**Background**
Players and music schools want an affordable concert oud: a fretless, short-necked lute with a rounded back, plucked with a long plectrum. Ours is for right-handed players who perform in small rooms without amplification, keep it at pitch all year and put it down between pieces. It is sold with a stand and a plectrum. A small workshop will build about 150 a year.

**Goals**
- Eleven strings: one single bass and five pairs, from a stock nylon set for C F A d g c.
- Heard clearly by 40 people in a room without amplification.
- The player can shift the scale by 5 mm either way, without tools, to correct the intonation.
- Strings 2 to 3.5 mm above the fingerboard at the body joint and less than 1 mm at the nut, still so after a year at pitch.
- Each string holds its pitch, and tuning it takes less than 0.4 N m by hand.

**Constraints**
- The string set suits a vibrating length of 550 to 630 mm. Gauges run from 0.61 to 1.04 mm, and each string pulls about 36 N at pitch.
- The neck must meet the body one third of the scale from the nut, where players expect it.
- It must go into our existing case, which is 880 mm long, 420 mm wide and 260 mm deep inside.
- Mass without the stand: at most 1.3 kg.
- Indoor use at 40 to 60 % relative humidity, with sweat from the hands.
- The oud must lift out of its stand without tools. The loaded stand must not tip on a floor that slopes by 10 degrees.
- Workshop cost, with strings and stand: at most 400 euros.

# The design

**1. What the strings ask for**

Eleven strings at 36 N pull 11 × 36 = 396 N, day and night. Wood creeps under a steady load, so this load matters more than any knock. The neck, bowl and blocks should take it mainly in compression.

**2. Fitting the case**

I choose a 570 mm scale, so the neck is 570 / 3 = 190 mm. With a 490 mm body the bridge stands 110 mm from the tail. A 620 mm scale would put it at 77 mm, where the top is narrower.

A straight pegbox about 205 mm long would make the oud some 905 mm long, which is too much for the case. Bent back by 72 degrees, it brings the whole to about 785 mm long and 230 mm deep. The price is a sharp turn of the strings at the nut.

**3. A bridge that moves**

A glued bridge would put the full 396 N into a thin top and could not be shifted. So the strings run on to a rosewood anchor at the tail, and the maple bridge only stands under them.

The strings fall 7.8 degrees to the anchor and 2.3 degrees to the nut. They press the bridge down with 396 × (sin 7.8° + sin 2.3°) = 70 N; I design for 75 N. The foot is 20 mm broad under notches 18.2 mm high, so the bridge tips only above a string friction of about 0.5. Graphite in the arched notches keeps it well below that.

**4. A thin top that must not sink**

The top is 2 mm spruce, thin enough to sound. Two braces, 6 mm wide and 18 mm high, lie 20 mm either side of the bridge's middle and span about 338 and 356 mm.

- Stress in the longer one: 37.5 / 2 × (178 − 32.5) / 324 = 8.4 MPa.
- Sag at full height throughout, without help from the top: about 1.0 and 1.1 mm at a stiffness of 10 GPa.
- At 12 mm high they would sag 1.5³ = 3.4 times as much.

A third of the sag shows as lost string height at the body joint. If creep doubles it, 18 mm braces cost 0.7 mm there and 12 mm braces 2.3 mm, which would leave less than 1 mm. The deep braces also stiffen the top, which costs some loudness. If 40 listeners then can't hear it clearly, the bracing must be reworked.

The other five rows are 5 or 12 mm high. Three open oval holes clear every brace: one of 108 × 73 mm and two of 48 × 33 mm.

**5. A round bowl from one rib**

Carving the bowl would start from a block of 490 × 365 × 182 mm, about 18 kg of mahogany, nearly all of it lost. I build it from ribs instead. The bowl is half a body of revolution about an axis in the rim's plane, so all 17 ribs are the same.

Each is bent from a 3 mm strip, and the glued bowl is scraped round. That removes 182 × (1 − cos 5.3°) = 0.8 mm at the seams and leaves 2.2 mm. With 11 ribs only 1.1 mm would be left. Kraft paper backs the seams. Notched linings carry the brace ends and widen the top's glue land to 4.2 mm.

**6. Holding the neck**

The walnut neck bears on the bowl's end, a half disc of 29 mm radius. A plain butt joint would leave the bending to glue on end grain, so a dovetail drops into the cedar neck block from above. It is 32 mm long, 16 mm deep and 23 to 29 mm wide.

The strings pass 5.6 mm above the rim's plane there. If the dovetail alone took the bending, it would see 396 × (5.6 + 8) = 5.4 N m, or 5.5 MPa at its narrowest. The top then covers it.

The neck is set back by 1.5 degrees, which keeps the strings low over the board although the bridge is tall. They clear the board by 0.6 mm at the nut and 3.15 mm at the joint.

**7. Eleven pegs within reach of the price**

Geared pegs would turn more lightly, but eleven of them would weigh on the 400 euros. I use turned rosewood pegs with a 1:30 taper that wedges in both cheeks. They stand 14 mm apart, with heads left and right in turn. Two shank lengths, 46 and 41 mm, follow the narrowing box.

The bass winds on 7.5 mm of shank and pulls back with 36 × (7.5 + 1.04) / 2 = 154 N mm, or 0.154 N m. Friction must at least match this, so tuning up takes 0.31 N m or more. Before release, the shanks must be dressed with a peg paste that in trials at full pitch holds the bass, yet keeps its friction below 0.4 − 0.154 = 0.246 N m even when the peg is pushed in firmly. If none does, geared pegs must be bought after all, at a higher price. The model still has plain, dry pegs.

**8. Tail and stand**

The anchor's strings pass 3 mm above the edge that it bears on. Two 6 mm dowels, 17 mm below that edge, share 396 × 3 / 17 = 70 N of pull. Their holes are 21.5 mm deep in the spruce tail block.

The stand is a bought tripod, because making 150 would cost more. The tail hangs only 130 mm above the floor, to keep the weight low. Two yoke arms swing open to free the neck.

**How the pieces are made at 150 a year**

This volume pays for jigs and forms, not for injection moulds.

- Ribs, linings, bindings and pegbox back: sawn strip, bent hot. The ribs' tightest radius is 105 mm.
- Soundboard halves and braces: routed from quartersawn spruce, which moves least with humidity. One half is turned over to make the other.
- Blocks, neck, cheeks, pegbox tip, fingerboard: sawn and routed. The socket is open to its face and has 3.5 mm corners for the cutter.
- Pegs: turned, hollowed and cross-drilled.
- Bridge, anchor, nut: milled and drilled. The nut is acrylic, for the price.
- Seam strips, end cap, pickguard, plectrum: cut from sheet.
- Bought: dowels, strings, peg paste, stand, and the printed label on its post.

**Order of assembly**

1. Hold both blocks on a mould. Glue on the middle rib, then work outward. Scrape the bowl round.
2. Lift it off, paper the seams and glue in the linings.
3. Drop in the neck.
4. Join the top's halves, add braces and pickguard, and close the bowl.
5. Add bindings, end cap and fingerboard.
6. Glue up the pegbox, dowel it to the neck's scarf, and dowel on the anchor. Sand and lacquer.
7. Ream the peg seats through both cheeks in line. Fit the nut, dress the peg shanks with paste and push them in.
8. String loosely, stand the bridge under the strings and tune up.
9. Stick the label on the stand's post.

**Check against the brief**

| Target | Verdict |
|---|---|
| Eleven strings, stock set | met: 570 mm scale |
| Neck one third of the scale | met: 190 mm |
| Scale shift of 5 mm each way | met: 7.5 mm free before the pickguard, more toward the tail |
| String height when set up | met: 0.6 mm at the nut; 3.15 mm at the joint, about 2.8 mm with the top loaded |
| String height after a year | to be tested: about 2.5 mm expected |
| Pegs hold, and turn under 0.4 N m | missed by a firmly pushed, dry peg, at an estimated 0.45 N m; a lightly seated one needs at least 0.31 N m |
| Case 880 × 420 × 260 mm | met: about 785 × 365 × 230 mm |
| Mass up to 1.3 kg | to be tested: about 1.0 kg estimated |
| Heard by 40 people | to be tested |
| Humidity and sweat | to be tested |
| Lifts out of the stand | met, once the yoke arms are swung open by hand |
| 10 degree floor | to be tested: tips at an estimated 13 degrees |
| 400 euros | not costed; served by the single rib shape, plain pegs, acrylic nut and bought stand; at risk if the pegs must be geared |

A push of about 2 N at the pegbox may tip the stand, perhaps on to a child. Even with its feet three times as far from the centre of gravity it would tip at 3 × 2 = 6 N, so the stand carries a printed label, 90 mm high and 33 mm wide, on the side of its post away from the oud, that tells players to put the oud away whenever small children are about. The label makes the stand no steadier: where it is ignored, the risk remains. This stays open: the buyer has yet to be asked whether a label is enough, or whether the stand must be one that fixes to the floor or a wall.

Weak spots:
- Some strings pass the coils on nearer pegs by 0.1 mm or less, so winding must be neat. If any still touch on the first oud strung, the peg row must be moved before release.
- The plectrum lies loose on the peg shanks and can slide off unless it is woven between them.

design.py (build123d, millimetres) builds the pieces and their assembly, and ends with product, the parts list, where each made piece names the folder of its shop programs. Its other words: bodies: what moves as one, the first standing still; joins: how the copies of a body hold; joints: a tree, each at 0 in the pose drawn; holds_by: the pair that keeps a setting, or hand, or load; loose: taken away before the rest moves; cables: drawn only; order: each copy with the way it comes from, and how far; show: about six seconds of the product at work; comes_out: pulls right out; yearly: how many are made in a year; spec: the ratings, loads, sizes and flows of such a product; turn: leaves its place by turning; aside: pushed off its place meanwhile.

FILE: design.py
"""Oud with floating bridge, leaning in a bought tripod stand.

The oud is drawn face up: X across, Y from tail to nut, Z out of the soundboard.
"""
from math import cos, degrees, radians, sin, tan

from build123d import *


# Bowl: half a body of revolution, in equal ribs
BODY_L, HEEL_R = 490, 29
BOWL_ARCS = ((105, 65), (235, 25), (430, 47))  # radius and angle, from the tail on
RIBS, RIB_T = 17, 3
RIB_ANGLE = 180 / RIBS
RIB_START, RIB_LAP = 36, 8  # the tips stop short of the axis at the tail, and are bent so much too long at the neck
STRIP_W, STRIP_T, STRIP_ARCS = 8, 0.3, (55, 25, 38)  # paper over each seam
TAIL_R, TAIL_T, CAP_T, RIB_PLAY = 50, 25, 1.5, 1  # tail block, and the end cap that hides the ribs' play in length
BLOCK_L, BLOCK_LAND = 45, 4  # neck block
LINING_T, LINING_ARC, BRACE_PLAY = 3, 41.5, 0.2  # inside the rim, from block to block

# Soundboard
TOP_T, BINDING_T = 2, 1
MAIN_HOLE, MAIN_AT = (78, 30), (0, 300)  # the two radii of an open oval
SIDE_HOLE, SIDE_AT = (34, 14), (76, 210)
GUARD_L, GUARD_W, GUARD_T, GUARD_Y = 150, 55, 0.5, 155
# The two deep braces carry the floating bridge
BRACES = {"Tail": (90, 6, 18), "Bridge": (130, 6, 18), "Low": (178, 5, 5), "Middle": (245, 5, 12),
          "Side": (300, 5, 12), "Upper": (355, 6, 12), "Neck": (405, 6, 12)}  # place, width, height
BRACE_END, BRACE_LAND, SCOOP_L, SIDE_SCOOP_L, SIDE_BRACE_X = 6, 8, 45, 35, 58

# Neck
SCALE, NECK_L, NUT_W, NUT_T = 570, 190, 36, 5
HEEL_DEPTH, HEEL_L = 23.5, 5.5  # over that length the back runs out into the bowl's cone, and is stained with the neck
BOARD_T, SET_BACK, SCARF = 2, 1.5, 45
DOVETAIL_W, DOVETAIL_L, DOVETAIL_H, DOVETAIL_ANGLE, DOVETAIL_R = 22, 32, 16, 7, 3.5
BOX_DOWEL, BOX_DOWEL_AT = (6, 25), (5, 19)  # across, and down the scarf
TAIL_DOWEL, TAIL_DOWEL_AT = (6, 30), (20, -15)
BOX_DOWEL_IN, TAIL_DOWEL_IN, GLUE_ROOM = 12.5, 21, 0.5  # depth in the neck and in the tail block

# Pegbox: Y along its chord, Z out of its open side
BOX_BEND, BOX_RISE, BOX_TAPER, BOX_STEP = 72, 12, 2, 5.5
BOX_PATH = ((325, -21.5), (100, 32), (15, 0))  # the cheeks' front edge
CHEEK_T, CHEEK_H, CHEEK_ROUND, BACK_T = 6, 20, 2, 2
ROOT_L, ROOT_W, ROOT_RAMP = 23, 26, 1
TIP_W, TIP_L, TIP_RISE, TIP_ROUND, TIP_EDGE = 22, 15, 16, 8, 3
TENON_W, TENON_L = 14, 9

# Pegs: the taper is that of the standard 1:30 peg reamer
PEGS, LONG_PEGS, PEG_PITCH = 11, 5, 14
PEG_FIRST, PEG_FALL, PEG_PATH = (35, -4.7), 1, ((122, 0), (45, 25))  # a straighter row than the cheeks' curve, so that each string clears the nearer pegs
PEG_D, PEG_TAPER, PEG_OUT, PEG_TIGHT, PEG_NOSE = 8.3, 1 / 30, 11.5, 0.02, 1
LONG_SHANK, SHORT_SHANK = 46, 41
HEAD_PATH = ((7, -45), (15.5, -45), (7, -73), (1, 163), (0.8, -140), (1.2, 100), (0.8, -140))  # head and two beads
HEAD_T, HOLLOW_R, HOLLOW_AT = 5, 25, 16.5
STRING_HOLE, STRING_HOLE_AT = 1.5, 23.5
PEG_TURNS = (50, 50, 70, 165, 105, 100, 30, 10, 165, 150, 25)  # how the heads stand when in tune
PLECTRUM_L, PLECTRUM_W, PLECTRUM_T, PLECTRUM_TIP = 110, 10, 1, 15
PLECTRUM_AT = 41  # its middle, from the first peg

# Strings, from the bass: a single one and five pairs
GAUGES = (1.04, 0.84, 0.84, 0.74, 0.74, 0.61, 0.61, 0.81, 0.81, 0.71, 0.71)  # a stock set: C, F, A and d wound, g and c plain nylon
PEG_OF = (0, 2, 4, 6, 8, 10, 9, 7, 5, 3, 1)
NUT_COURSES = (5, 2)  # pitch of the pairs, and gap in a pair
BRIDGE_COURSES = (15, 3)
NUT_H, NUT_SINK, NUT_ROUND = 4.4, 1, 2
GROOVE_WIDTHS, GROOVE_H, GROOVE_FALL = (1.5, *[1] * 10), 0.8, 10
GROOVE_PATH = ((3.7, 0), (3, -65), (1, 0))  # its floor turns the string into the pegbox
BRIDGE_L, BRIDGE_T, BRIDGE_H = 130, 20, 19  # too broad for the strings to tip it, and high enough for the top to sink 1.5
CREST_L, CREST_T, WING_H, CREST_BEVEL = 90, 2, 4, 30
NOTCH_R, NOTCH_ARC = 8, 25  # the notches' floors are arched, and rubbed with graphite
ANCHOR_W, ANCHOR_T, ANCHOR_UP, ANCHOR_DOWN, ANCHOR_HOLES_Z = 90, 12, 10, 32, 5

# Stand
LEAN, TAIL_HEIGHT = 8, 130
POST_Y, HUB_Z = 105, 146.5  # post, hub and third leg
TUBE_D, LEG_L, LEG_SLOPE, FOOT_D, FOOT_L = 22, 310, 26, 25, 24
YOKE_Z, YOKE_Y, YOKE_R, YOKE_X, YOKE_GAP, YOKE_D = 682, 96.1, 22, 20, 20, 9
LABEL_Z, LABEL_H, LABEL_T = 570, 90, 0.3  # on the post, below the yoke
CRADLE_D, CRADLE_POINTS = 11, ((20, 97, 75.7), (110, 80, 9), (110, 3.5, 9), (110, 3.5, -37), (110, 37.5, -122))


def chain(start, heading, steps, inset=0):
    """Tangent lines (length, 0) and arcs (radius, angle), set off to their left by inset."""
    way = Vector(1, 0).rotate(Axis.Z, heading)
    at = Vector(start) + way.rotate(Axis.Z, 90) * inset
    with BuildLine(mode=Mode.PRIVATE) as line:
        for size, angle in steps:
            edge = JernArc(at, way, size - (inset if angle > 0 else -inset), angle) if angle else Line(at, at + way * size)
            at, way = edge @ 1, edge % 1
    return line.wire()


def closed(line, *corners):
    """The face between a line and straight edges from its end, through the corners, back to its start."""
    return Face(Wire([*line.edges(), *Wire.make_polygon([line @ 1, *corners, line @ 0], close=False).edges()]))


def band(a, b):
    return Face(Wire([*a.edges(), Edge.make_line(a @ 1, b @ 1), *b.edges(), Edge.make_line(a @ 0, b @ 0)]))


def oval(flat, sharp):
    return Face(chain((0, -flat + (flat - sharp) * cos(radians(30))), 0, ((flat, 30), (sharp, 120), (flat, 60), (sharp, 120), (flat, 30))))


BELLY = chain((0, 0), 0, BOWL_ARCS)
SHOULDER = (BODY_L - (BELLY @ 1).Y) / (BELLY % 1).Y
TAIL_FLAT = HEEL_R - (BELLY @ 1).X - SHOULDER * (BELLY % 1).X


def bowl_path(start=0, lap=0):
    return ((TAIL_FLAT - start, 0), *BOWL_ARCS, (SHOULDER + lap, 0))


def bowl_line(inset=0, start=0, lap=0):
    return chain((start, 0), 0, bowl_path(start, lap), inset)


def bowl_radius(y, inset=RIB_T):
    return bowl_line(inset, lap=3 * RIB_LAP).distance_to_with_closest_points(Edge.make_line((0, y), (BODY_L, y)))[1].X


def string_places(pitch, gap):
    """Across the oud, from the bass string: that lies at -X, uppermost for a right-handed player."""
    edge = (5 * pitch + gap / 2) / 2
    return [-edge] + [course * pitch - edge + side * gap / 2 for course in range(1, 6) for side in (-1, 1)]


def pair(x, *rest):
    return [(x, *rest), (-x, *rest)]


# Where the neck and the pegbox lie on the body
NECK_END = BODY_L + NECK_L + NUT_T + NUT_SINK * tan(radians(SCARF))  # the scarf begins behind the nut's seat
NUT_AT = Pos(0, BODY_L + NECK_L, -NUT_SINK)
NECK = Pos(0, BODY_L) * Rot(-SET_BACK, 0, 0) * Pos(0, -BODY_L)
SCARF_PLANE = Plane((0, NECK_END), (-1, 0, 0), (0, cos(radians(SCARF)), -sin(radians(SCARF))))
ON_NECK = Location(SCARF_PLANE.from_local_coords((0, -BOX_STEP)), (-BOX_BEND, 0, 0))
BOX_SCARF = Plane(ON_NECK.inverse() * SCARF_PLANE.location)
BOX_FRONT = chain((0, 0), BOX_RISE, BOX_PATH)
BOX_END = BOX_FRONT @ 1
PEG_ROW = chain(PEG_FIRST, -PEG_FALL, PEG_PATH)
TIP = Location((0, BOX_END.X, BOX_END.Y), (BOX_RISE + sum(angle for _, angle in BOX_PATH), 0, 0))
BACK_SKIP = (CHEEK_H + BACK_T) * tan(radians(BOX_BEND - BOX_RISE - SCARF))  # the back begins behind the scarf


def neck_half_width(y):
    return HEEL_R + (NUT_W / 2 - HEEL_R) * (y - BODY_L) / (NECK_END - BODY_L)


def half_width(y):
    return NUT_W / 2 - y * tan(radians(BOX_TAPER))


def peg_seat(k):
    """Peg k in the pegbox: the origin lies under its collar, and Z points to its head."""
    y, z, _ = PEG_ROW.position_at(k * PEG_PITCH, PositionMode.LENGTH)
    side = 1 if k % 2 else -1
    return Plane((side * (half_width(y) + PEG_OUT), y, z), (0, 0, 1), (side, 0, 0))


def make_rib():
    """It lies on one seam. The back is as the glued bowl is faired; the inside stays as the strip was bent."""
    with BuildPart() as rib:
        with BuildSketch(Plane.XY.rotated((0, -RIB_ANGLE, 0))):
            add(closed(bowl_line(), (0, BODY_L)))
        revolve(axis=Axis.Y, revolution_arc=RIB_ANGLE)
        with BuildSketch(Plane.XY.rotated((0, -RIB_ANGLE / 2, 0))):
            add(band(bowl_line(-1, RIB_START, RIB_LAP), bowl_line(RIB_T, RIB_START, RIB_LAP)))
        extrude(amount=HEEL_R, both=True, mode=Mode.INTERSECT)
    return rib.part


def strip_line(inset=0):
    """The strip's edges lie on the two ribs, so that its line is a little fuller than theirs."""
    half = radians(RIB_ANGLE / 2)
    skipped = chain((TAIL_FLAT, 0), 0, ((BOWL_ARCS[0][0], BOWL_ARCS[0][1] - STRIP_ARCS[0]),))
    ribs = chain(skipped @ 1, BOWL_ARCS[0][1] - STRIP_ARCS[0], [(r, a) for (r, _), a in zip(BOWL_ARCS, STRIP_ARCS)], RIB_T + inset)
    ends = [((p.X - STRIP_W / 2 * sin(half)) / cos(half), p.Y) for p in [ribs @ 0] + [arc @ 1 for arc in ribs.order_edges()]]
    with BuildLine(mode=Mode.PRIVATE) as line:
        heading = ribs % 0
        for a, b in zip(ends, ends[1:]):
            heading = TangentArc(a, b, tangent=heading) % 1
    return line.wire()


def make_seam_strip():
    with BuildPart() as strip:
        with BuildSketch():
            add(band(strip_line(), strip_line(STRIP_T)))
        extrude(amount=STRIP_W / 2, both=True)
    return strip.part


def lining_path():
    return ((TAIL_FLAT - TAIL_R, 0), *BOWL_ARCS[:-1], (BOWL_ARCS[-1][0], LINING_ARC))


def make_lining(side):
    """side: 1 for the left, -1 for the right, as seen from behind. It doubles the rim rib's upper half, and its notches carry the braces."""
    with BuildPart() as lining:
        with BuildSketch(Plane.XY.rotated((0, RIB_ANGLE / 2, 0))):
            add(band(*[chain((TAIL_R, 0), 0, lining_path(), inset) for inset in (RIB_T, RIB_T + LINING_T)]))
        extrude(amount=HEEL_R)
        split(bisect_by=Plane.XY, keep=Keep.BOTTOM)
        for y, width, height in BRACES.values():
            with Locations((0, y)):
                Box(BODY_L, width + BRACE_PLAY, 2 * min(height, BRACE_END), mode=Mode.SUBTRACT)
        if side < 0:
            mirror(about=Plane.YZ, mode=Mode.REPLACE)
    return lining.part


def dovetail_line(length, inset=0):
    """One flank, from the shoulder to the end; both corners are round for the cutter."""
    lean, turn = radians(DOVETAIL_ANGLE), 90 + DOVETAIL_ANGLE
    flank = (length - 2 * DOVETAIL_R * (1 + sin(lean))) / cos(lean)
    return chain((DOVETAIL_W / 2 + DOVETAIL_R * tan(radians(turn / 2)), BODY_L), 180, ((DOVETAIL_R, turn), (flank, 0), (DOVETAIL_R, -turn)), inset)


def dovetail(length):
    with BuildPart(mode=Mode.PRIVATE) as tenon:
        with BuildSketch():
            add(closed(dovetail_line(length), (0, BODY_L - length), (0, BODY_L)))
        extrude(amount=DOVETAIL_H, dir=(0, 0, -1))
        mirror(about=Plane.YZ)
    return tenon.part


def make_neck_block():
    base, line = BODY_L - BLOCK_L, bowl_line(RIB_T, lap=RIB_LAP)
    with BuildPart() as block:
        with BuildSketch():
            add(closed(line, (0, (line @ 1).Y)))
            with Locations((0, base)):
                Rectangle(bowl_radius(base + BLOCK_LAND), BLOCK_L, align=Align.MIN, mode=Mode.INTERSECT)
        revolve(axis=Axis.Y, revolution_arc=180)
        add(dovetail(DOVETAIL_L + GLUE_ROOM), mode=Mode.SUBTRACT)
    return block.part


def make_tail_block():
    with BuildPart() as block:
        with BuildSketch():
            Polygon((0, 0), (RIB_START - RIB_PLAY, 0), (RIB_START - RIB_PLAY, RIB_T), (TAIL_R, RIB_T), (TAIL_R, TAIL_T), (0, TAIL_T), align=None)
        revolve(axis=Axis.Y, revolution_arc=180)
        with Locations(Plane.XZ), Locations(*pair(*TAIL_DOWEL_AT)):
            Hole(TAIL_DOWEL[0] / 2, TAIL_DOWEL_IN + GLUE_ROOM)
    return block.part


def make_end_cap():
    with BuildPart() as cap:
        with BuildSketch(Plane.XZ):
            Circle(TAIL_R)
            split(bisect_by=Plane.XZ.offset(-TOP_T))
            with Locations(*pair(*TAIL_DOWEL_AT)):
                Circle(TAIL_DOWEL[0] / 2 + 0.1, mode=Mode.SUBTRACT)
        extrude(amount=CAP_T)
    return cap.part


def make_soundboard_half():
    edge = bowl_line(BINDING_T, lap=BINDING_T * tan(radians(sum(angle for _, angle in BOWL_ARCS) - 90)))
    with BuildPart() as half:
        with BuildSketch():
            add(closed(edge, (0, BODY_L)))
            for radii, at in ((MAIN_HOLE, MAIN_AT), (SIDE_HOLE, SIDE_AT)):
                with Locations(at):
                    add(oval(*radii), mode=Mode.SUBTRACT)
        extrude(amount=TOP_T)
    return half.part


def make_binding():
    with BuildPart() as binding:
        with BuildSketch():
            add(band(bowl_line(), bowl_line(BINDING_T)))
        extrude(amount=TOP_T)
    return binding.part


def brace_end(row):
    """How far the brace's middle lies from the oud's, and from there the two corners of the end that meets the rim rib."""
    y, width, _ = BRACES[row]
    corners = [Vector(bowl_radius(y + side) / cos(radians(RIB_ANGLE / 2)), side) for side in (-width / 2, width / 2)]
    middle = (SIDE_BRACE_X + max(corner.X for corner in corners)) / 2 if row == "Side" else 0
    return middle, *[corner - (middle, 0) for corner in corners]


def make_brace(row):
    """It stands on Z = 0. Its ends lie in the linings' notches, and are mitred to the rim ribs."""
    (_, width, height), (_, a, b) = BRACES[row], brace_end(row)
    half, scoop, low = max(a.X, b.X), SIDE_SCOOP_L if row == "Side" else SCOOP_L, min(height, BRACE_END)
    lean = Vector(-tan(radians(RIB_ANGLE / 2)), 0, 1)
    with BuildPart() as brace:
        with BuildSketch(Plane.XZ):
            with BuildLine():
                end = Polyline((0, height), (0, 0), (half, 0), (half, low), (half - BRACE_LAND, low))
                if height > low:
                    end = TangentArc(end @ 1, (half - BRACE_LAND - scoop, height), tangent=(-1, 0))
                Line(end @ 1, (0, height))
            make_face()
        extrude(amount=width / 2, both=True)
        split(bisect_by=Plane(a, z_dir=lean.cross(b - a)))
        mirror(about=Plane.YZ)
    return brace.part


def make_pickguard():
    with BuildPart() as guard:
        with BuildSketch():
            SlotOverall(GUARD_L, GUARD_W)
        extrude(amount=GUARD_T)
    return guard.part


def bridge_side():
    with BuildSketch(mode=Mode.PRIVATE) as side:
        with BuildLine():
            Polyline((0, 0), (BRIDGE_L / 2, 0), (BRIDGE_L / 2, WING_H))
            TangentArc((BRIDGE_L / 2, WING_H), (CREST_L / 2, BRIDGE_H), tangent=(-1, 0))
            Line((CREST_L / 2, BRIDGE_H), (0, BRIDGE_H))
            mirror(about=Plane.YZ)
        make_face()
    return side.face()


def notch_line(x, above=0):
    arc = radians(NOTCH_ARC)
    return Plane.YZ.offset(x) * chain((-NOTCH_R * sin(arc), BRIDGE_H - GROOVE_H - NOTCH_R * (1 - cos(arc))), NOTCH_ARC, ((NOTCH_R, -2 * NOTCH_ARC),), above)


def make_bridge():
    with BuildPart() as bridge:
        with BuildSketch(Plane.XZ):
            add(bridge_side())
        extrude(amount=BRIDGE_T / 2, both=True)
        with BuildSketch(Plane.YZ):
            Trapezoid(CREST_T + 2 * BRIDGE_H * tan(radians(CREST_BEVEL)), BRIDGE_H, 90 - CREST_BEVEL, align=(Align.CENTER, Align.MIN))
        extrude(amount=BRIDGE_L, both=True, mode=Mode.INTERSECT)
        for x, width in zip(string_places(*BRIDGE_COURSES), GROOVE_WIDTHS):
            floor = notch_line(x)
            with BuildSketch(Plane(floor @ 0, (-1, 0, 0), floor % 0)), Locations((0, CREST_T)):
                SlotOverall(2 * CREST_T, width, rotation=90)
            sweep(path=floor, mode=Mode.SUBTRACT)
    return bridge.part


def make_anchor():
    with BuildPart() as anchor:
        with BuildSketch(Plane.XZ) as outline:
            with BuildLine():
                arc = ThreePointArc((-ANCHOR_W / 2, 0), (0, -ANCHOR_DOWN), (ANCHOR_W / 2, 0))
                Polyline(arc @ 1, *pair(ANCHOR_W / 2, ANCHOR_UP), arc @ 0)
            make_face()
            fillet(outline.vertices(), 4)
            with Locations(*[(x, ANCHOR_HOLES_Z) for x in string_places(*BRIDGE_COURSES)]):
                Circle(STRING_HOLE / 2, mode=Mode.SUBTRACT)
        extrude(amount=ANCHOR_T)
        with Locations(Plane.ZX), Locations(*[(z, x) for x, z in pair(*TAIL_DOWEL_AT)]):
            Hole(TAIL_DOWEL[0] / 2, TAIL_DOWEL[1] - TAIL_DOWEL_IN - CAP_T + GLUE_ROOM)
    return anchor.part


def neck_sections():
    """Plane, half width and depth at the shoulder, which is square to the bowl, at the end of the heel and at the nut."""
    shoulder = Plane(NECK.inverse() * Plane.XZ.offset(-BODY_L).location)
    return ((shoulder, HEEL_R, HEEL_R), (Plane.XZ.offset(-BODY_L - HEEL_L), neck_half_width(BODY_L + HEEL_L), HEEL_DEPTH), (Plane.XZ.offset(-NECK_END), NUT_W / 2, NUT_W / 2))


def make_neck():
    with BuildPart() as neck:
        for plane, half, depth in neck_sections():
            with BuildSketch(plane):
                Ellipse(half, depth)
                split(bisect_by=Plane.XZ)
        loft(ruled=True)
        add(NECK.inverse() * dovetail(DOVETAIL_L))
        split(bisect_by=SCARF_PLANE, keep=Keep.BOTTOM)
        with Locations(NUT_AT):
            Box(2 * NUT_W, 2 * NUT_T, NUT_H, align=(Align.CENTER, Align.MIN, Align.MIN), mode=Mode.SUBTRACT)  # rebate for the nut
        with Locations(SCARF_PLANE), Locations(*pair(BOX_DOWEL_AT[0], -BOX_DOWEL_AT[1])):
            Hole(BOX_DOWEL[0] / 2, BOX_DOWEL_IN + GLUE_ROOM)
    return neck.part


def make_fingerboard():
    with BuildPart() as board:
        with BuildSketch():
            Polygon(*pair(-HEEL_R, 0), *pair(neck_half_width(BODY_L + NECK_L), NECK_L), align=None)
        extrude(amount=BOARD_T)
    return board.part


def groove_line(x, above=0):
    """It starts 1 ahead of the nut, and is highest at the nut's front edge."""
    return Plane.YZ.offset(x) * chain((-1, NUT_H - GROOVE_H + tan(radians(GROOVE_FALL))), -GROOVE_FALL, GROOVE_PATH, above)


def make_nut():
    """Bone on some ouds, white acrylic here."""
    with BuildPart() as nut:
        Box(NUT_W, NUT_T, NUT_H, align=(Align.CENTER, Align.MIN, Align.MIN))
        fillet(nut.edges().filter_by(Axis.X).group_by(Axis.Z)[-1].sort_by(Axis.Y)[-1], NUT_ROUND)
        for x, width in zip(string_places(*NUT_COURSES), GROOVE_WIDTHS):
            floor = groove_line(x)
            with BuildSketch(Plane(floor @ 0, (-1, 0, 0), floor % 0)), Locations((0, NUT_H / 2)):
                SlotOverall(NUT_H, width, rotation=90)
            sweep(path=floor, mode=Mode.SUBTRACT)
    return nut.part


def box_side():
    return band(BOX_FRONT, chain((0, 0), BOX_RISE, BOX_PATH, -CHEEK_H))


def make_cheek(side):
    """side: 1 for the left cheek, -1 for the right, as seen from behind. The peg seats are reamed through the glued-up box."""
    far = BOX_END.X + CHEEK_H
    with BuildPart() as cheek:
        with BuildSketch(Plane.YZ):
            add(box_side())
        extrude(amount=side * NUT_W)
        with BuildSketch():
            Polygon(*[(side * (half_width(y) - t), y) for y, t in ((-1, 0), (-1, CHEEK_T), (far, CHEEK_T), (far, 0))], align=None)
        extrude(amount=2 * CHEEK_H, both=True, mode=Mode.INTERSECT)
        front = [edge for edge in cheek.edges() if edge.length > 2 * CHEEK_T and BOX_FRONT.distance_to(((edge @ 0.5).Y, (edge @ 0.5).Z)) < 0.1]
        fillet(front, CHEEK_ROUND)
        split(bisect_by=BOX_SCARF)
        Box(ROOT_W, 2 * ROOT_L, 4 * CHEEK_H, mode=Mode.SUBTRACT)  # rebate for the root block
        with Locations(TIP):
            Box(TENON_W, 2 * TENON_L, 4 * CHEEK_H, mode=Mode.SUBTRACT)  # rebate for the tip's tenon
        for k in range(PEGS):
            with Locations(peg_seat(k)):
                Cone((PEG_D - LONG_SHANK * PEG_TAPER) / 2, PEG_D / 2, LONG_SHANK, align=(Align.CENTER, Align.CENTER, Align.MAX), mode=Mode.SUBTRACT)
    return cheek.part

def make_root_block():
    with BuildPart() as block:
        with BuildSketch(Plane.YZ):
            add(box_side())
            Polygon((0, 0), (0, -2 * CHEEK_H), (ROOT_L, -2 * CHEEK_H), (ROOT_L, -ROOT_RAMP), align=None, mode=Mode.INTERSECT)
        extrude(amount=ROOT_W / 2, both=True)
        split(bisect_by=BOX_SCARF)
        with BuildSketch(BOX_SCARF), Locations(*pair(BOX_DOWEL_AT[0], -BOX_DOWEL_AT[1])):
            Circle(BOX_DOWEL[0] / 2)
        extrude(amount=BOX_DOWEL[1] - BOX_DOWEL_IN + GLUE_ROOM, mode=Mode.SUBTRACT)
    return block.part


def back_line(inset=0):
    (radius, angle), *rest = BOX_PATH
    skip = degrees(BACK_SKIP / (radius - CHEEK_H - BACK_T))
    return chain(chain((0, 0), BOX_RISE, ((radius, -skip),)) @ 1, BOX_RISE - skip, ((radius, angle + skip), *rest), inset - CHEEK_H - BACK_T)

def make_pegbox_back():
    far = BOX_END.X + CHEEK_H
    with BuildPart() as back:
        with BuildSketch(Plane.YZ):
            add(band(back_line(), back_line(BACK_T)))
        extrude(amount=NUT_W, both=True)
        with BuildSketch():
            Polygon(*pair(-half_width(0), 0), *pair(half_width(far), far), align=None)
        extrude(amount=2 * CHEEK_H, both=True, mode=Mode.INTERSECT)
    return back.part


def make_pegbox_tip():
    low = -CHEEK_H - BACK_T
    with BuildPart() as tip:
        with BuildSketch(Plane.XZ):
            with BuildLine():
                crown = ThreePointArc((TIP_W / 2, TIP_RISE - TIP_W / 2), (0, TIP_RISE), (-TIP_W / 2, TIP_RISE - TIP_W / 2))
                Polyline(crown @ 1, *pair(-TIP_W / 2, low), crown @ 0)
            make_face()
        extrude(amount=-TIP_L)
        fillet(tip.faces().sort_by(Axis.Y)[-1].edges().sort_by(Axis.Z)[0], TIP_ROUND)
        fillet(tip.faces().sort_by(Axis.Y)[-1].edges().group_by(Axis.Z)[-1], TIP_EDGE)
        Box(TENON_W, TENON_L, CHEEK_H, align=(Align.CENTER, Align.MAX, Align.MAX))
    return tip.part


def head_line(inset=0):
    return chain((0, -(chain((0, 0), 0, HEAD_PATH) @ 1).Y), 0, HEAD_PATH, inset)


def make_peg(shank):
    """Rosewood, dyed black. Pushing the taper in takes up play and wear."""
    thick, thin = (PEG_D + PEG_TIGHT) / 2, (PEG_D + PEG_TIGHT - shank * PEG_TAPER) / 2
    with BuildPart() as peg:
        with BuildSketch(Plane.XZ):
            add(closed(head_line(), (thick, 0), (thin, -shank), (0, -shank)))
        revolve(axis=Axis.Z)
        fillet(peg.faces().sort_by(Axis.Z)[0].edges(), PEG_NOSE)
        with BuildSketch(Plane.XZ), Locations(*pair(HEAD_T / 2 + HOLLOW_R, HOLLOW_AT)):
            Circle(HOLLOW_R)
        extrude(amount=HOLLOW_R, both=True, mode=Mode.SUBTRACT)
        with Locations(Plane.YZ), Locations((0, -STRING_HOLE_AT)):
            Hole(STRING_HOLE / 2)
    return peg.part


def make_plectrum():
    with BuildPart() as plectrum:
        with BuildSketch():
            Rectangle(PLECTRUM_W, PLECTRUM_L - 2 * PLECTRUM_TIP)
            with GridLocations(0, PLECTRUM_L - 2 * PLECTRUM_TIP, 1, 2):
                Ellipse(PLECTRUM_W / 2, PLECTRUM_TIP)
        extrude(amount=PLECTRUM_T)
    return plectrum.part


def make_dowel(d, length):
    with BuildPart() as dowel:
        Cylinder(d / 2, length)
        chamfer(dowel.edges().filter_by(GeomType.CIRCLE), 1)
    return dowel.part


LEGS = [Pos(0, POST_Y, HUB_Z) * Rot(0, 0, turn) * Rot(-90 - LEG_SLOPE, 0, 0) for turn in (0, 120, 240)]
OUD = Pos(0, 0, TAIL_HEIGHT) * Rot(-LEAN, 0, 0) * Plane((0, 0, 0), (-1, 0, 0), (0, 1, 0)).location


def make_stand():
    """Post, hub and legs, with a head for the yoke arms."""
    with BuildPart() as stand:
        with Locations((0, POST_Y, HUB_Z)):
            Cylinder(TUBE_D / 2, YOKE_Z - HUB_Z, align=(Align.CENTER, Align.CENTER, Align.MIN))
            Cylinder(1.2 * TUBE_D, 3 * TUBE_D)
        with Locations(*LEGS):
            Cylinder(TUBE_D / 2, LEG_L - 3, align=(Align.CENTER, Align.CENTER, Align.MIN))
        with BuildSketch(Plane.XY.offset(YOKE_Z)), Locations((0, (POST_Y + YOKE_Y) / 2 + 3)):
            RectangleRounded(TUBE_D + 4, POST_Y - YOKE_Y + TUBE_D, 4)
        extrude(amount=YOKE_D, both=True)
        with Locations((0, YOKE_Y, YOKE_Z)):
            Cylinder(YOKE_D / 2, 2 * TUBE_D, rotation=(0, 90, 0), mode=Mode.SUBTRACT)
    return stand.part


def make_stand_label():
    """Printed film, on the side of the post away from the oud: put the oud away whenever small children are about."""
    with BuildPart() as label:
        with BuildSketch():
            Circle(TUBE_D / 2 + LABEL_T)
            Circle(TUBE_D / 2, mode=Mode.SUBTRACT)
        extrude(amount=LABEL_H)
        split(bisect_by=Plane.ZX.offset(1))  # just under half round, so that it goes on from one side
    return label.part


def make_foot():
    with BuildPart() as foot:
        Cylinder(FOOT_D / 2, FOOT_L, align=(Align.CENTER, Align.CENTER, Align.MAX))
        fillet(foot.edges().sort_by(Axis.Z)[-1], 2)
        with Locations((0, 0, -3)):
            Cylinder(TUBE_D / 2, FOOT_L, align=(Align.CENTER, Align.CENTER, Align.MAX), mode=Mode.SUBTRACT)
    return foot.part


def make_rod(path, d):
    with BuildPart() as rod:
        with BuildSketch(Plane(path @ 0, z_dir=path % 0)):
            Circle(d / 2)
        sweep(path=path)
        fillet([face.edge() for face in rod.faces().filter_by(GeomType.PLANE)], d / 4)
    return rod.part


def make_yoke_arm():
    return make_rod(chain((0.5, 0), 0, ((YOKE_X, 0), (YOKE_R, -180), (YOKE_X - YOKE_GAP / 2, 0))), YOKE_D)


def make_cradle():
    mirrored = [(-x, y, z) for x, y, z in CRADLE_POINTS[::-1]]
    return make_rod(FilletPolyline(*mirrored, *CRADLE_POINTS, radius=CRADLE_D).wire(), CRADLE_D)


ON_BOARD = OUD * NECK
BOX = ON_BOARD * ON_NECK
BRIDGE_Y = BODY_L + NECK_L - SCALE
PEG_PLACES = [BOX * peg_seat(k).location for k in range(PEGS)]
TUCKED = BOX * Location(peg_seat(0).origin + (PEG_OUT / 2, 0, 0), (-PEG_FALL, 0, -BOX_TAPER)) * Pos(0, PLECTRUM_AT, PEG_D / 2)

if __name__ == "__main__":
    rib, strip, half, binding = make_rib(), make_seam_strip(), make_soundboard_half(), make_binding()
    side_brace, foot, yoke_arm = make_brace("Side"), make_foot(), make_yoke_arm()
    long_peg, short_peg = make_peg(LONG_SHANK), make_peg(SHORT_SHANK)
    box_dowel, tail_dowel = make_dowel(*BOX_DOWEL), make_dowel(*TAIL_DOWEL)
    halves = (OUD, OUD * Pos(0, 0, TOP_T) * Rot(0, 180, 0))
    rows = {row: OUD * Pos(0, y) * Rot(0, 180, 0) for row, (y, _, _) in BRACES.items()}
    pegs = [place * Rot(0, 0, PEG_TURNS[k] * (-1) ** k) for k, place in enumerate(PEG_PLACES)]
    assembly = Compound(children=[
        *[OUD * Rot(0, k * RIB_ANGLE, 0) * rib for k in range(1, RIBS + 1)],  # Rib
        *[OUD * Rot(0, k * RIB_ANGLE, 0) * strip for k in range(1, RIBS)],  # Seam strip
        OUD * make_lining(1),  # Left lining-1
        OUD * make_lining(-1),  # Right lining-1
        OUD * make_neck_block(),  # Neck block-1
        OUD * make_tail_block(),  # Tail block-1
        OUD * make_end_cap(),  # End cap-1
        *[place * half for place in halves],  # Soundboard half
        *[place * binding for place in halves],  # Binding
        rows["Tail"] * make_brace("Tail"),  # Tail brace-1
        rows["Bridge"] * make_brace("Bridge"),  # Bridge brace-1
        rows["Low"] * make_brace("Low"),  # Low brace-1
        rows["Middle"] * make_brace("Middle"),  # Middle brace-1
        *[rows["Side"] * Pos(at) * side_brace for at in pair(brace_end("Side")[0], 0)],  # Side brace
        rows["Upper"] * make_brace("Upper"),  # Upper brace-1
        rows["Neck"] * make_brace("Neck"),  # Neck brace-1
        OUD * Pos(0, GUARD_Y, TOP_T) * make_pickguard(),  # Pickguard-1
        OUD * Pos(0, BRIDGE_Y, TOP_T) * make_bridge(),  # Bridge-1
        OUD * Pos(0, -CAP_T) * make_anchor(),  # Anchor-1
        ON_BOARD * make_neck(),  # Neck-1
        ON_BOARD * Pos(0, BODY_L) * make_fingerboard(),  # Fingerboard-1
        ON_BOARD * NUT_AT * make_nut(),  # Nut-1
        BOX * make_cheek(1),  # Left cheek-1
        BOX * make_cheek(-1),  # Right cheek-1
        BOX * make_root_block(),  # Root block-1
        BOX * make_pegbox_back(),  # Pegbox back-1
        BOX * TIP * make_pegbox_tip(),  # Pegbox tip-1
        *[place * long_peg for place in pegs[:LONG_PEGS]],  # Long peg
        *[place * short_peg for place in pegs[LONG_PEGS:]],  # Short peg
        TUCKED * make_plectrum(),  # Plectrum-1
        *[ON_BOARD * SCARF_PLANE.location * Pos(x, -down, BOX_DOWEL[1] / 2 - BOX_DOWEL_IN) * box_dowel for x, down in pair(*BOX_DOWEL_AT)],  # Pegbox dowel
        *[OUD * Pos(x, TAIL_DOWEL_IN - TAIL_DOWEL[1] / 2, z) * Rot(90, 0, 0) * tail_dowel for x, z in pair(*TAIL_DOWEL_AT)],  # Anchor dowel
        make_stand(),  # Stand-1
        Pos(0, POST_Y, LABEL_Z) * make_stand_label(),  # Stand label-1
        *[leg * Pos(0, 0, LEG_L) * foot for leg in LEGS],  # Stand foot
        OUD * make_cradle(),  # Stand cradle-1
        *[Pos(0, YOKE_Y, YOKE_Z) * Rot(0, turn, 0) * yoke_arm for turn in (0, 180)],  # Yoke arm
    ])


def spot(place, *point):
    return (place * Pos(*point)).position


def way(place, *direction):
    return spot(place, *direction) - place.position


def string(x_anchor, x_nut, gauge, k):
    """From its knot behind the anchor, over bridge and nut, straight to peg k and twice round it into the cross hole."""
    seat, side = peg_seat(k), 1 if k % 2 else -1
    hole, coil = seat.from_local_coords((0, 0, -STRING_HOLE_AT)), (PEG_D - STRING_HOLE_AT * PEG_TAPER + gauge) / 2
    turns = [hole + Vector(side * gauge * (2 - n / 4), 0, coil).rotate(Axis.X, -90 * n) for n in range(9)]
    path = [spot(OUD, x_anchor, y, ANCHOR_HOLES_Z) for y in (-CAP_T - ANCHOR_T - 1, -CAP_T)]
    path += [spot(OUD * Pos(0, BRIDGE_Y, TOP_T), notch_line(x_anchor, gauge / 2) @ at) for at in (0.35, 0.55)]
    path += [spot(ON_BOARD * NUT_AT, groove_line(x_nut, gauge / 2) @ at) for at in (0.1, 0.45, 0.65, 0.85)]
    path += [spot(BOX, point) for point in (*turns, hole)]
    legs = [b - a for a, b in zip(path, path[1:])]
    ways = [a if a.length > 2 * b.length else b if b.length > 2 * a.length else a + b for a, b in zip(legs[:1] + legs, legs + legs[-1:])]
    return {"d": gauge, "finish": "#f2efe6 plastic", "through": [["oud", p, w.normalized()] for p, w in zip(path[:-1], ways)] + [[f"peg {k + 1}", path[-1], ways[-1].normalized()]]}


def made(material, finish, *names):
    return {name: {"folder": name.lower().replace(" ", "_"), "material": material, "finish": finish} for name in names}


def put(copies, place, direction, travel):
    return {"put": copies, "from": way(place, *direction), "travel": travel}


def glued(copy, *others):
    return [[copy, other, "glue"] for other in others]


def both(name):
    return [f"{name}-1", f"{name}-2"]


PEG_NAMES = [f"Long peg-{k + 1}" if k < LONG_PEGS else f"Short peg-{k + 1 - LONG_PEGS}" for k in range(PEGS)]
BRACE_NAMES = [f"{row} brace-1" for row in BRACES if row != "Side"]
CHEEKS, RIM, LININGS = ("Right cheek-1", "Left cheek-1"), ("Rib-1", f"Rib-{RIBS}"), ("Left lining-1", "Right lining-1")
UP, FACE = (0, 1, 0), (0, 0, 1)
STAND = {"bought": "tripod instrument stand"}
STRING_PULL, BRIDGE_PUSH = 36, 75  # newtons
WINDS = 4  # turns of a peg: two lock the string, and two stretch nylon to pitch

product = {
    "name": "Oud",
    "yearly": 150,
    "pieces": {
        **made("mahogany", "#421512 paint", "Rib", "End cap"),
        **made("mahogany", "#672a22 paint", "Left cheek", "Right cheek", "Root block", "Pegbox back", "Pegbox tip"),
        **made("walnut", "#1a1414 paint", "Neck"),
        **made("rosewood", "#26262a paint", "Long peg", "Short peg"),
        **made("rosewood", "rosewood", "Fingerboard", "Binding", "Pickguard", "Anchor"),
        **made("spruce", "spruce", "Soundboard half", "Tail block", *[f"{row} brace" for row in BRACES]),
        **made("mahogany", "mahogany", "Left lining", "Right lining"),
        **made("cedar", "cedar", "Neck block"),
        **made("maple", "maple", "Bridge"),
        **made("card", "card", "Seam strip"),  # heavy kraft paper
        **made("acrylic", "#f2efe6 plastic", "Nut"),
        **made("acetate", "#6a4038 plastic", "Plectrum"),
        **{name: {"bought": f"wood dowel {d} x {length}, beech, fluted", "material": "beech", "finish": "beech"}
           for name, (d, length) in (("Pegbox dowel", BOX_DOWEL), ("Anchor dowel", TAIL_DOWEL))},
        "Stand": {**STAND, "material": "mild steel S235", "finish": "black paint", "grams": 900},
        "Stand foot": {**STAND, "material": "rubber", "finish": "black rubber"},
        "Stand cradle": {**STAND, "material": "rubber", "finish": "black rubber", "grams": 190},  # steel rod in a rubber sleeve
        "Yoke arm": {**STAND, "material": "mild steel S235", "finish": "black rubber", "grams": 18},  # likewise sleeved
        "Stand label": {"bought": "printed self-adhesive film label 90 x 33", "material": "acetate", "finish": "#f2c230 plastic"},
    },
    "bodies": {"oud": ["Neck-1"], **{f"peg {k + 1}": [name] for k, name in enumerate(PEG_NAMES)}, "plectrum": ["Plectrum-1"]},
    "joins": [
        *[join for k in range(1, RIBS + 1) for join in glued(f"Rib-{k}", "Neck block-1", "Tail block-1", "End cap-1", "Neck-1")],
        *[join for k in range(1, RIBS) for join in glued(f"Rib-{k}", f"Rib-{k + 1}") + glued(f"Seam strip-{k}", f"Rib-{k}", f"Rib-{k + 1}")],
        *glued("Soundboard half-1", "Soundboard half-2"),
        *[join for half, rim, lining, binding, brace in zip(both("Soundboard half"), RIM, LININGS, both("Binding"), both("Side brace")[::-1])
          for join in glued(half, rim, lining, binding, brace, "Neck block-1", "Neck-1", "Tail block-1", "Pickguard-1", *BRACE_NAMES)
          + glued(rim, lining, binding, brace, *BRACE_NAMES) + glued(lining, brace, *BRACE_NAMES)],
        *glued("Anchor-1", "End cap-1", *both("Anchor dowel")),
        *glued("Tail block-1", "End cap-1", *both("Anchor dowel")),
        *glued("Neck-1", "Neck block-1", "Fingerboard-1", "Nut-1", "Root block-1", *both("Pegbox dowel")),
        *glued("Root block-1", "Pegbox back-1", *both("Pegbox dowel")),
        *[join for cheek in CHEEKS for join in glued(cheek, "Neck-1", "Root block-1", "Pegbox back-1", "Pegbox tip-1")],
        *glued("Pegbox tip-1", "Pegbox back-1"),
        *glued("Stand label-1", "Stand-1"),
    ],
    "joints": [
        # A peg wedges in both cheeks, turns without end, and comes out only when its string is off
        *[{"name": f"tune {k + 1}", "type": "turn-slide", "on": "oud", "moves": f"peg {k + 1}", "at": place.position, "axis": way(place, *FACE),
           "range": {"slide": [0, LONG_SHANK], "turn": [-360 * WINDS, 360 * WINDS]}, "comes_out": True, "holds_by": [PEG_NAMES[k], CHEEKS[k % 2]]} for k, place in enumerate(PEG_PLACES)],
        # The plectrum is put by on the shanks of four pegs, and is taken off before the oud is lifted; a player weaves it between them
        {"name": "take", "type": "slide", "on": "oud", "moves": "plectrum", "at": TUCKED.position, "axis": way(TUCKED, *FACE), "range": [0, 60], "loose": True},
    ],
    "cables": [string(*row) for row in zip(string_places(*BRIDGE_COURSES), string_places(*NUT_COURSES), GAUGES, PEG_OF)],
    "order": [
        {"group": "top", "steps": [
            {"put": ["Soundboard half-1"]}, put(["Soundboard half-2"], OUD, (-1, 0, 0), 30),
            put(BRACE_NAMES + both("Side brace"), OUD, (0, 0, -1), 30), put(["Pickguard-1"], OUD, FACE, 20)]},
        {"group": "pegbox", "steps": [
            {"put": ["Root block-1"]}, put(["Right cheek-1"], BOX, (-1, 0, 0), 30), put(["Pegbox tip-1"], BOX, (1, 0, 0), 40),
            put(["Left cheek-1"], BOX, (1, 0, 0), 30), put(["Pegbox back-1"], BOX * TIP, (0, -0.2, -1), 60)]},
        {"group": "instrument", "steps": [
            {"put": ["Neck block-1", "Tail block-1"]},  # a mould holds them apart until the ribs are on
            *[put([f"Rib-{k}"], OUD * Rot(0, (k - 0.5) * RIB_ANGLE, 0), (1, 0, 0), 200) for k in sorted(range(1, RIBS + 1), key=lambda k: abs(2 * k - RIBS - 1))],
            *[{"put": [f"Seam strip-{k}"], "path": [way(OUD * Rot(0, k * RIB_ANGLE, 0), -28, 22, 0), way(OUD, 0, 0, 200)]} for k in range(1, RIBS)],
            put(list(LININGS), OUD, FACE, 30), put(["Neck-1"], OUD, FACE, 40),  # the top then covers the dovetail
            put(["@top"], OUD, FACE, 40), put(["Binding-1"], OUD, FACE, 20), put(["Binding-2"], OUD, FACE, 20), put(["End cap-1"], OUD, (0, -1, 0), 20),
            put(["Fingerboard-1"], ON_BOARD, FACE, 20),
            put(both("Pegbox dowel"), ON_BOARD * SCARF_PLANE.location, FACE, 30), put(["@pegbox"], ON_BOARD * SCARF_PLANE.location, FACE, 50),
            put(both("Anchor dowel"), OUD, (0, -1, 0), 40), put(["Anchor-1"], OUD, (0, -1, 0), 30), put(["Nut-1"], ON_BOARD, FACE, 20),
            put(PEG_NAMES[::2], BOX, (-1, 0, 0), 60), put(PEG_NAMES[1::2], BOX, (1, 0, 0), 60),
            put(["Bridge-1"], OUD, FACE, 30)]},  # the strings go on slack first, and the bridge is stood under them
        {"put": ["Stand-1", "Stand cradle-1", *both("Yoke arm"), *[f"Stand foot-{k + 1}" for k in range(len(LEGS))]]},
        put(["Stand label-1"], Pos(0, POST_Y, LABEL_Z), (0, 1, 0), 30),
        {"put": ["@instrument"], "path": [way(OUD, 0, 60, -10), (0, -300, 0)],
         "aside": {"Yoke arm-1": [30, 0, 0], "Yoke arm-2": [-30, 0, 0]}},  # the arms swing open
        put(["Plectrum-1"], TUCKED, FACE, 60),
    ],
    "show": [{"move": {"take": 40}, "seconds": 0.8},
             *[{"move": {f"tune {k}.{part}": to for k in range(first, PEGS + 1, 3)}, "seconds": seconds}
               for first in (1, 2, 3) for part, to, seconds in (("slide", 1, 0.3), ("turn", 180, 1.2), ("slide", 0, 0.3))]],
    "spec": {"loads": [{"on": "Anchor-1", "newtons": len(GAUGES) * STRING_PULL, "way": way(OUD, *UP), "at": spot(OUD, 0, -CAP_T - ANCHOR_T, ANCHOR_HOLES_Z)},
                       {"on": "Bridge-1", "newtons": BRIDGE_PUSH, "way": -way(OUD, *FACE)},
                       *[{"on": cheek, "newtons": len(GAUGES) * STRING_PULL / 2, "way": -way(BOX, *UP)} for cheek in CHEEKS],
                       {"joint": "tune 1.turn", "newton_metres": 0.7}]},
}
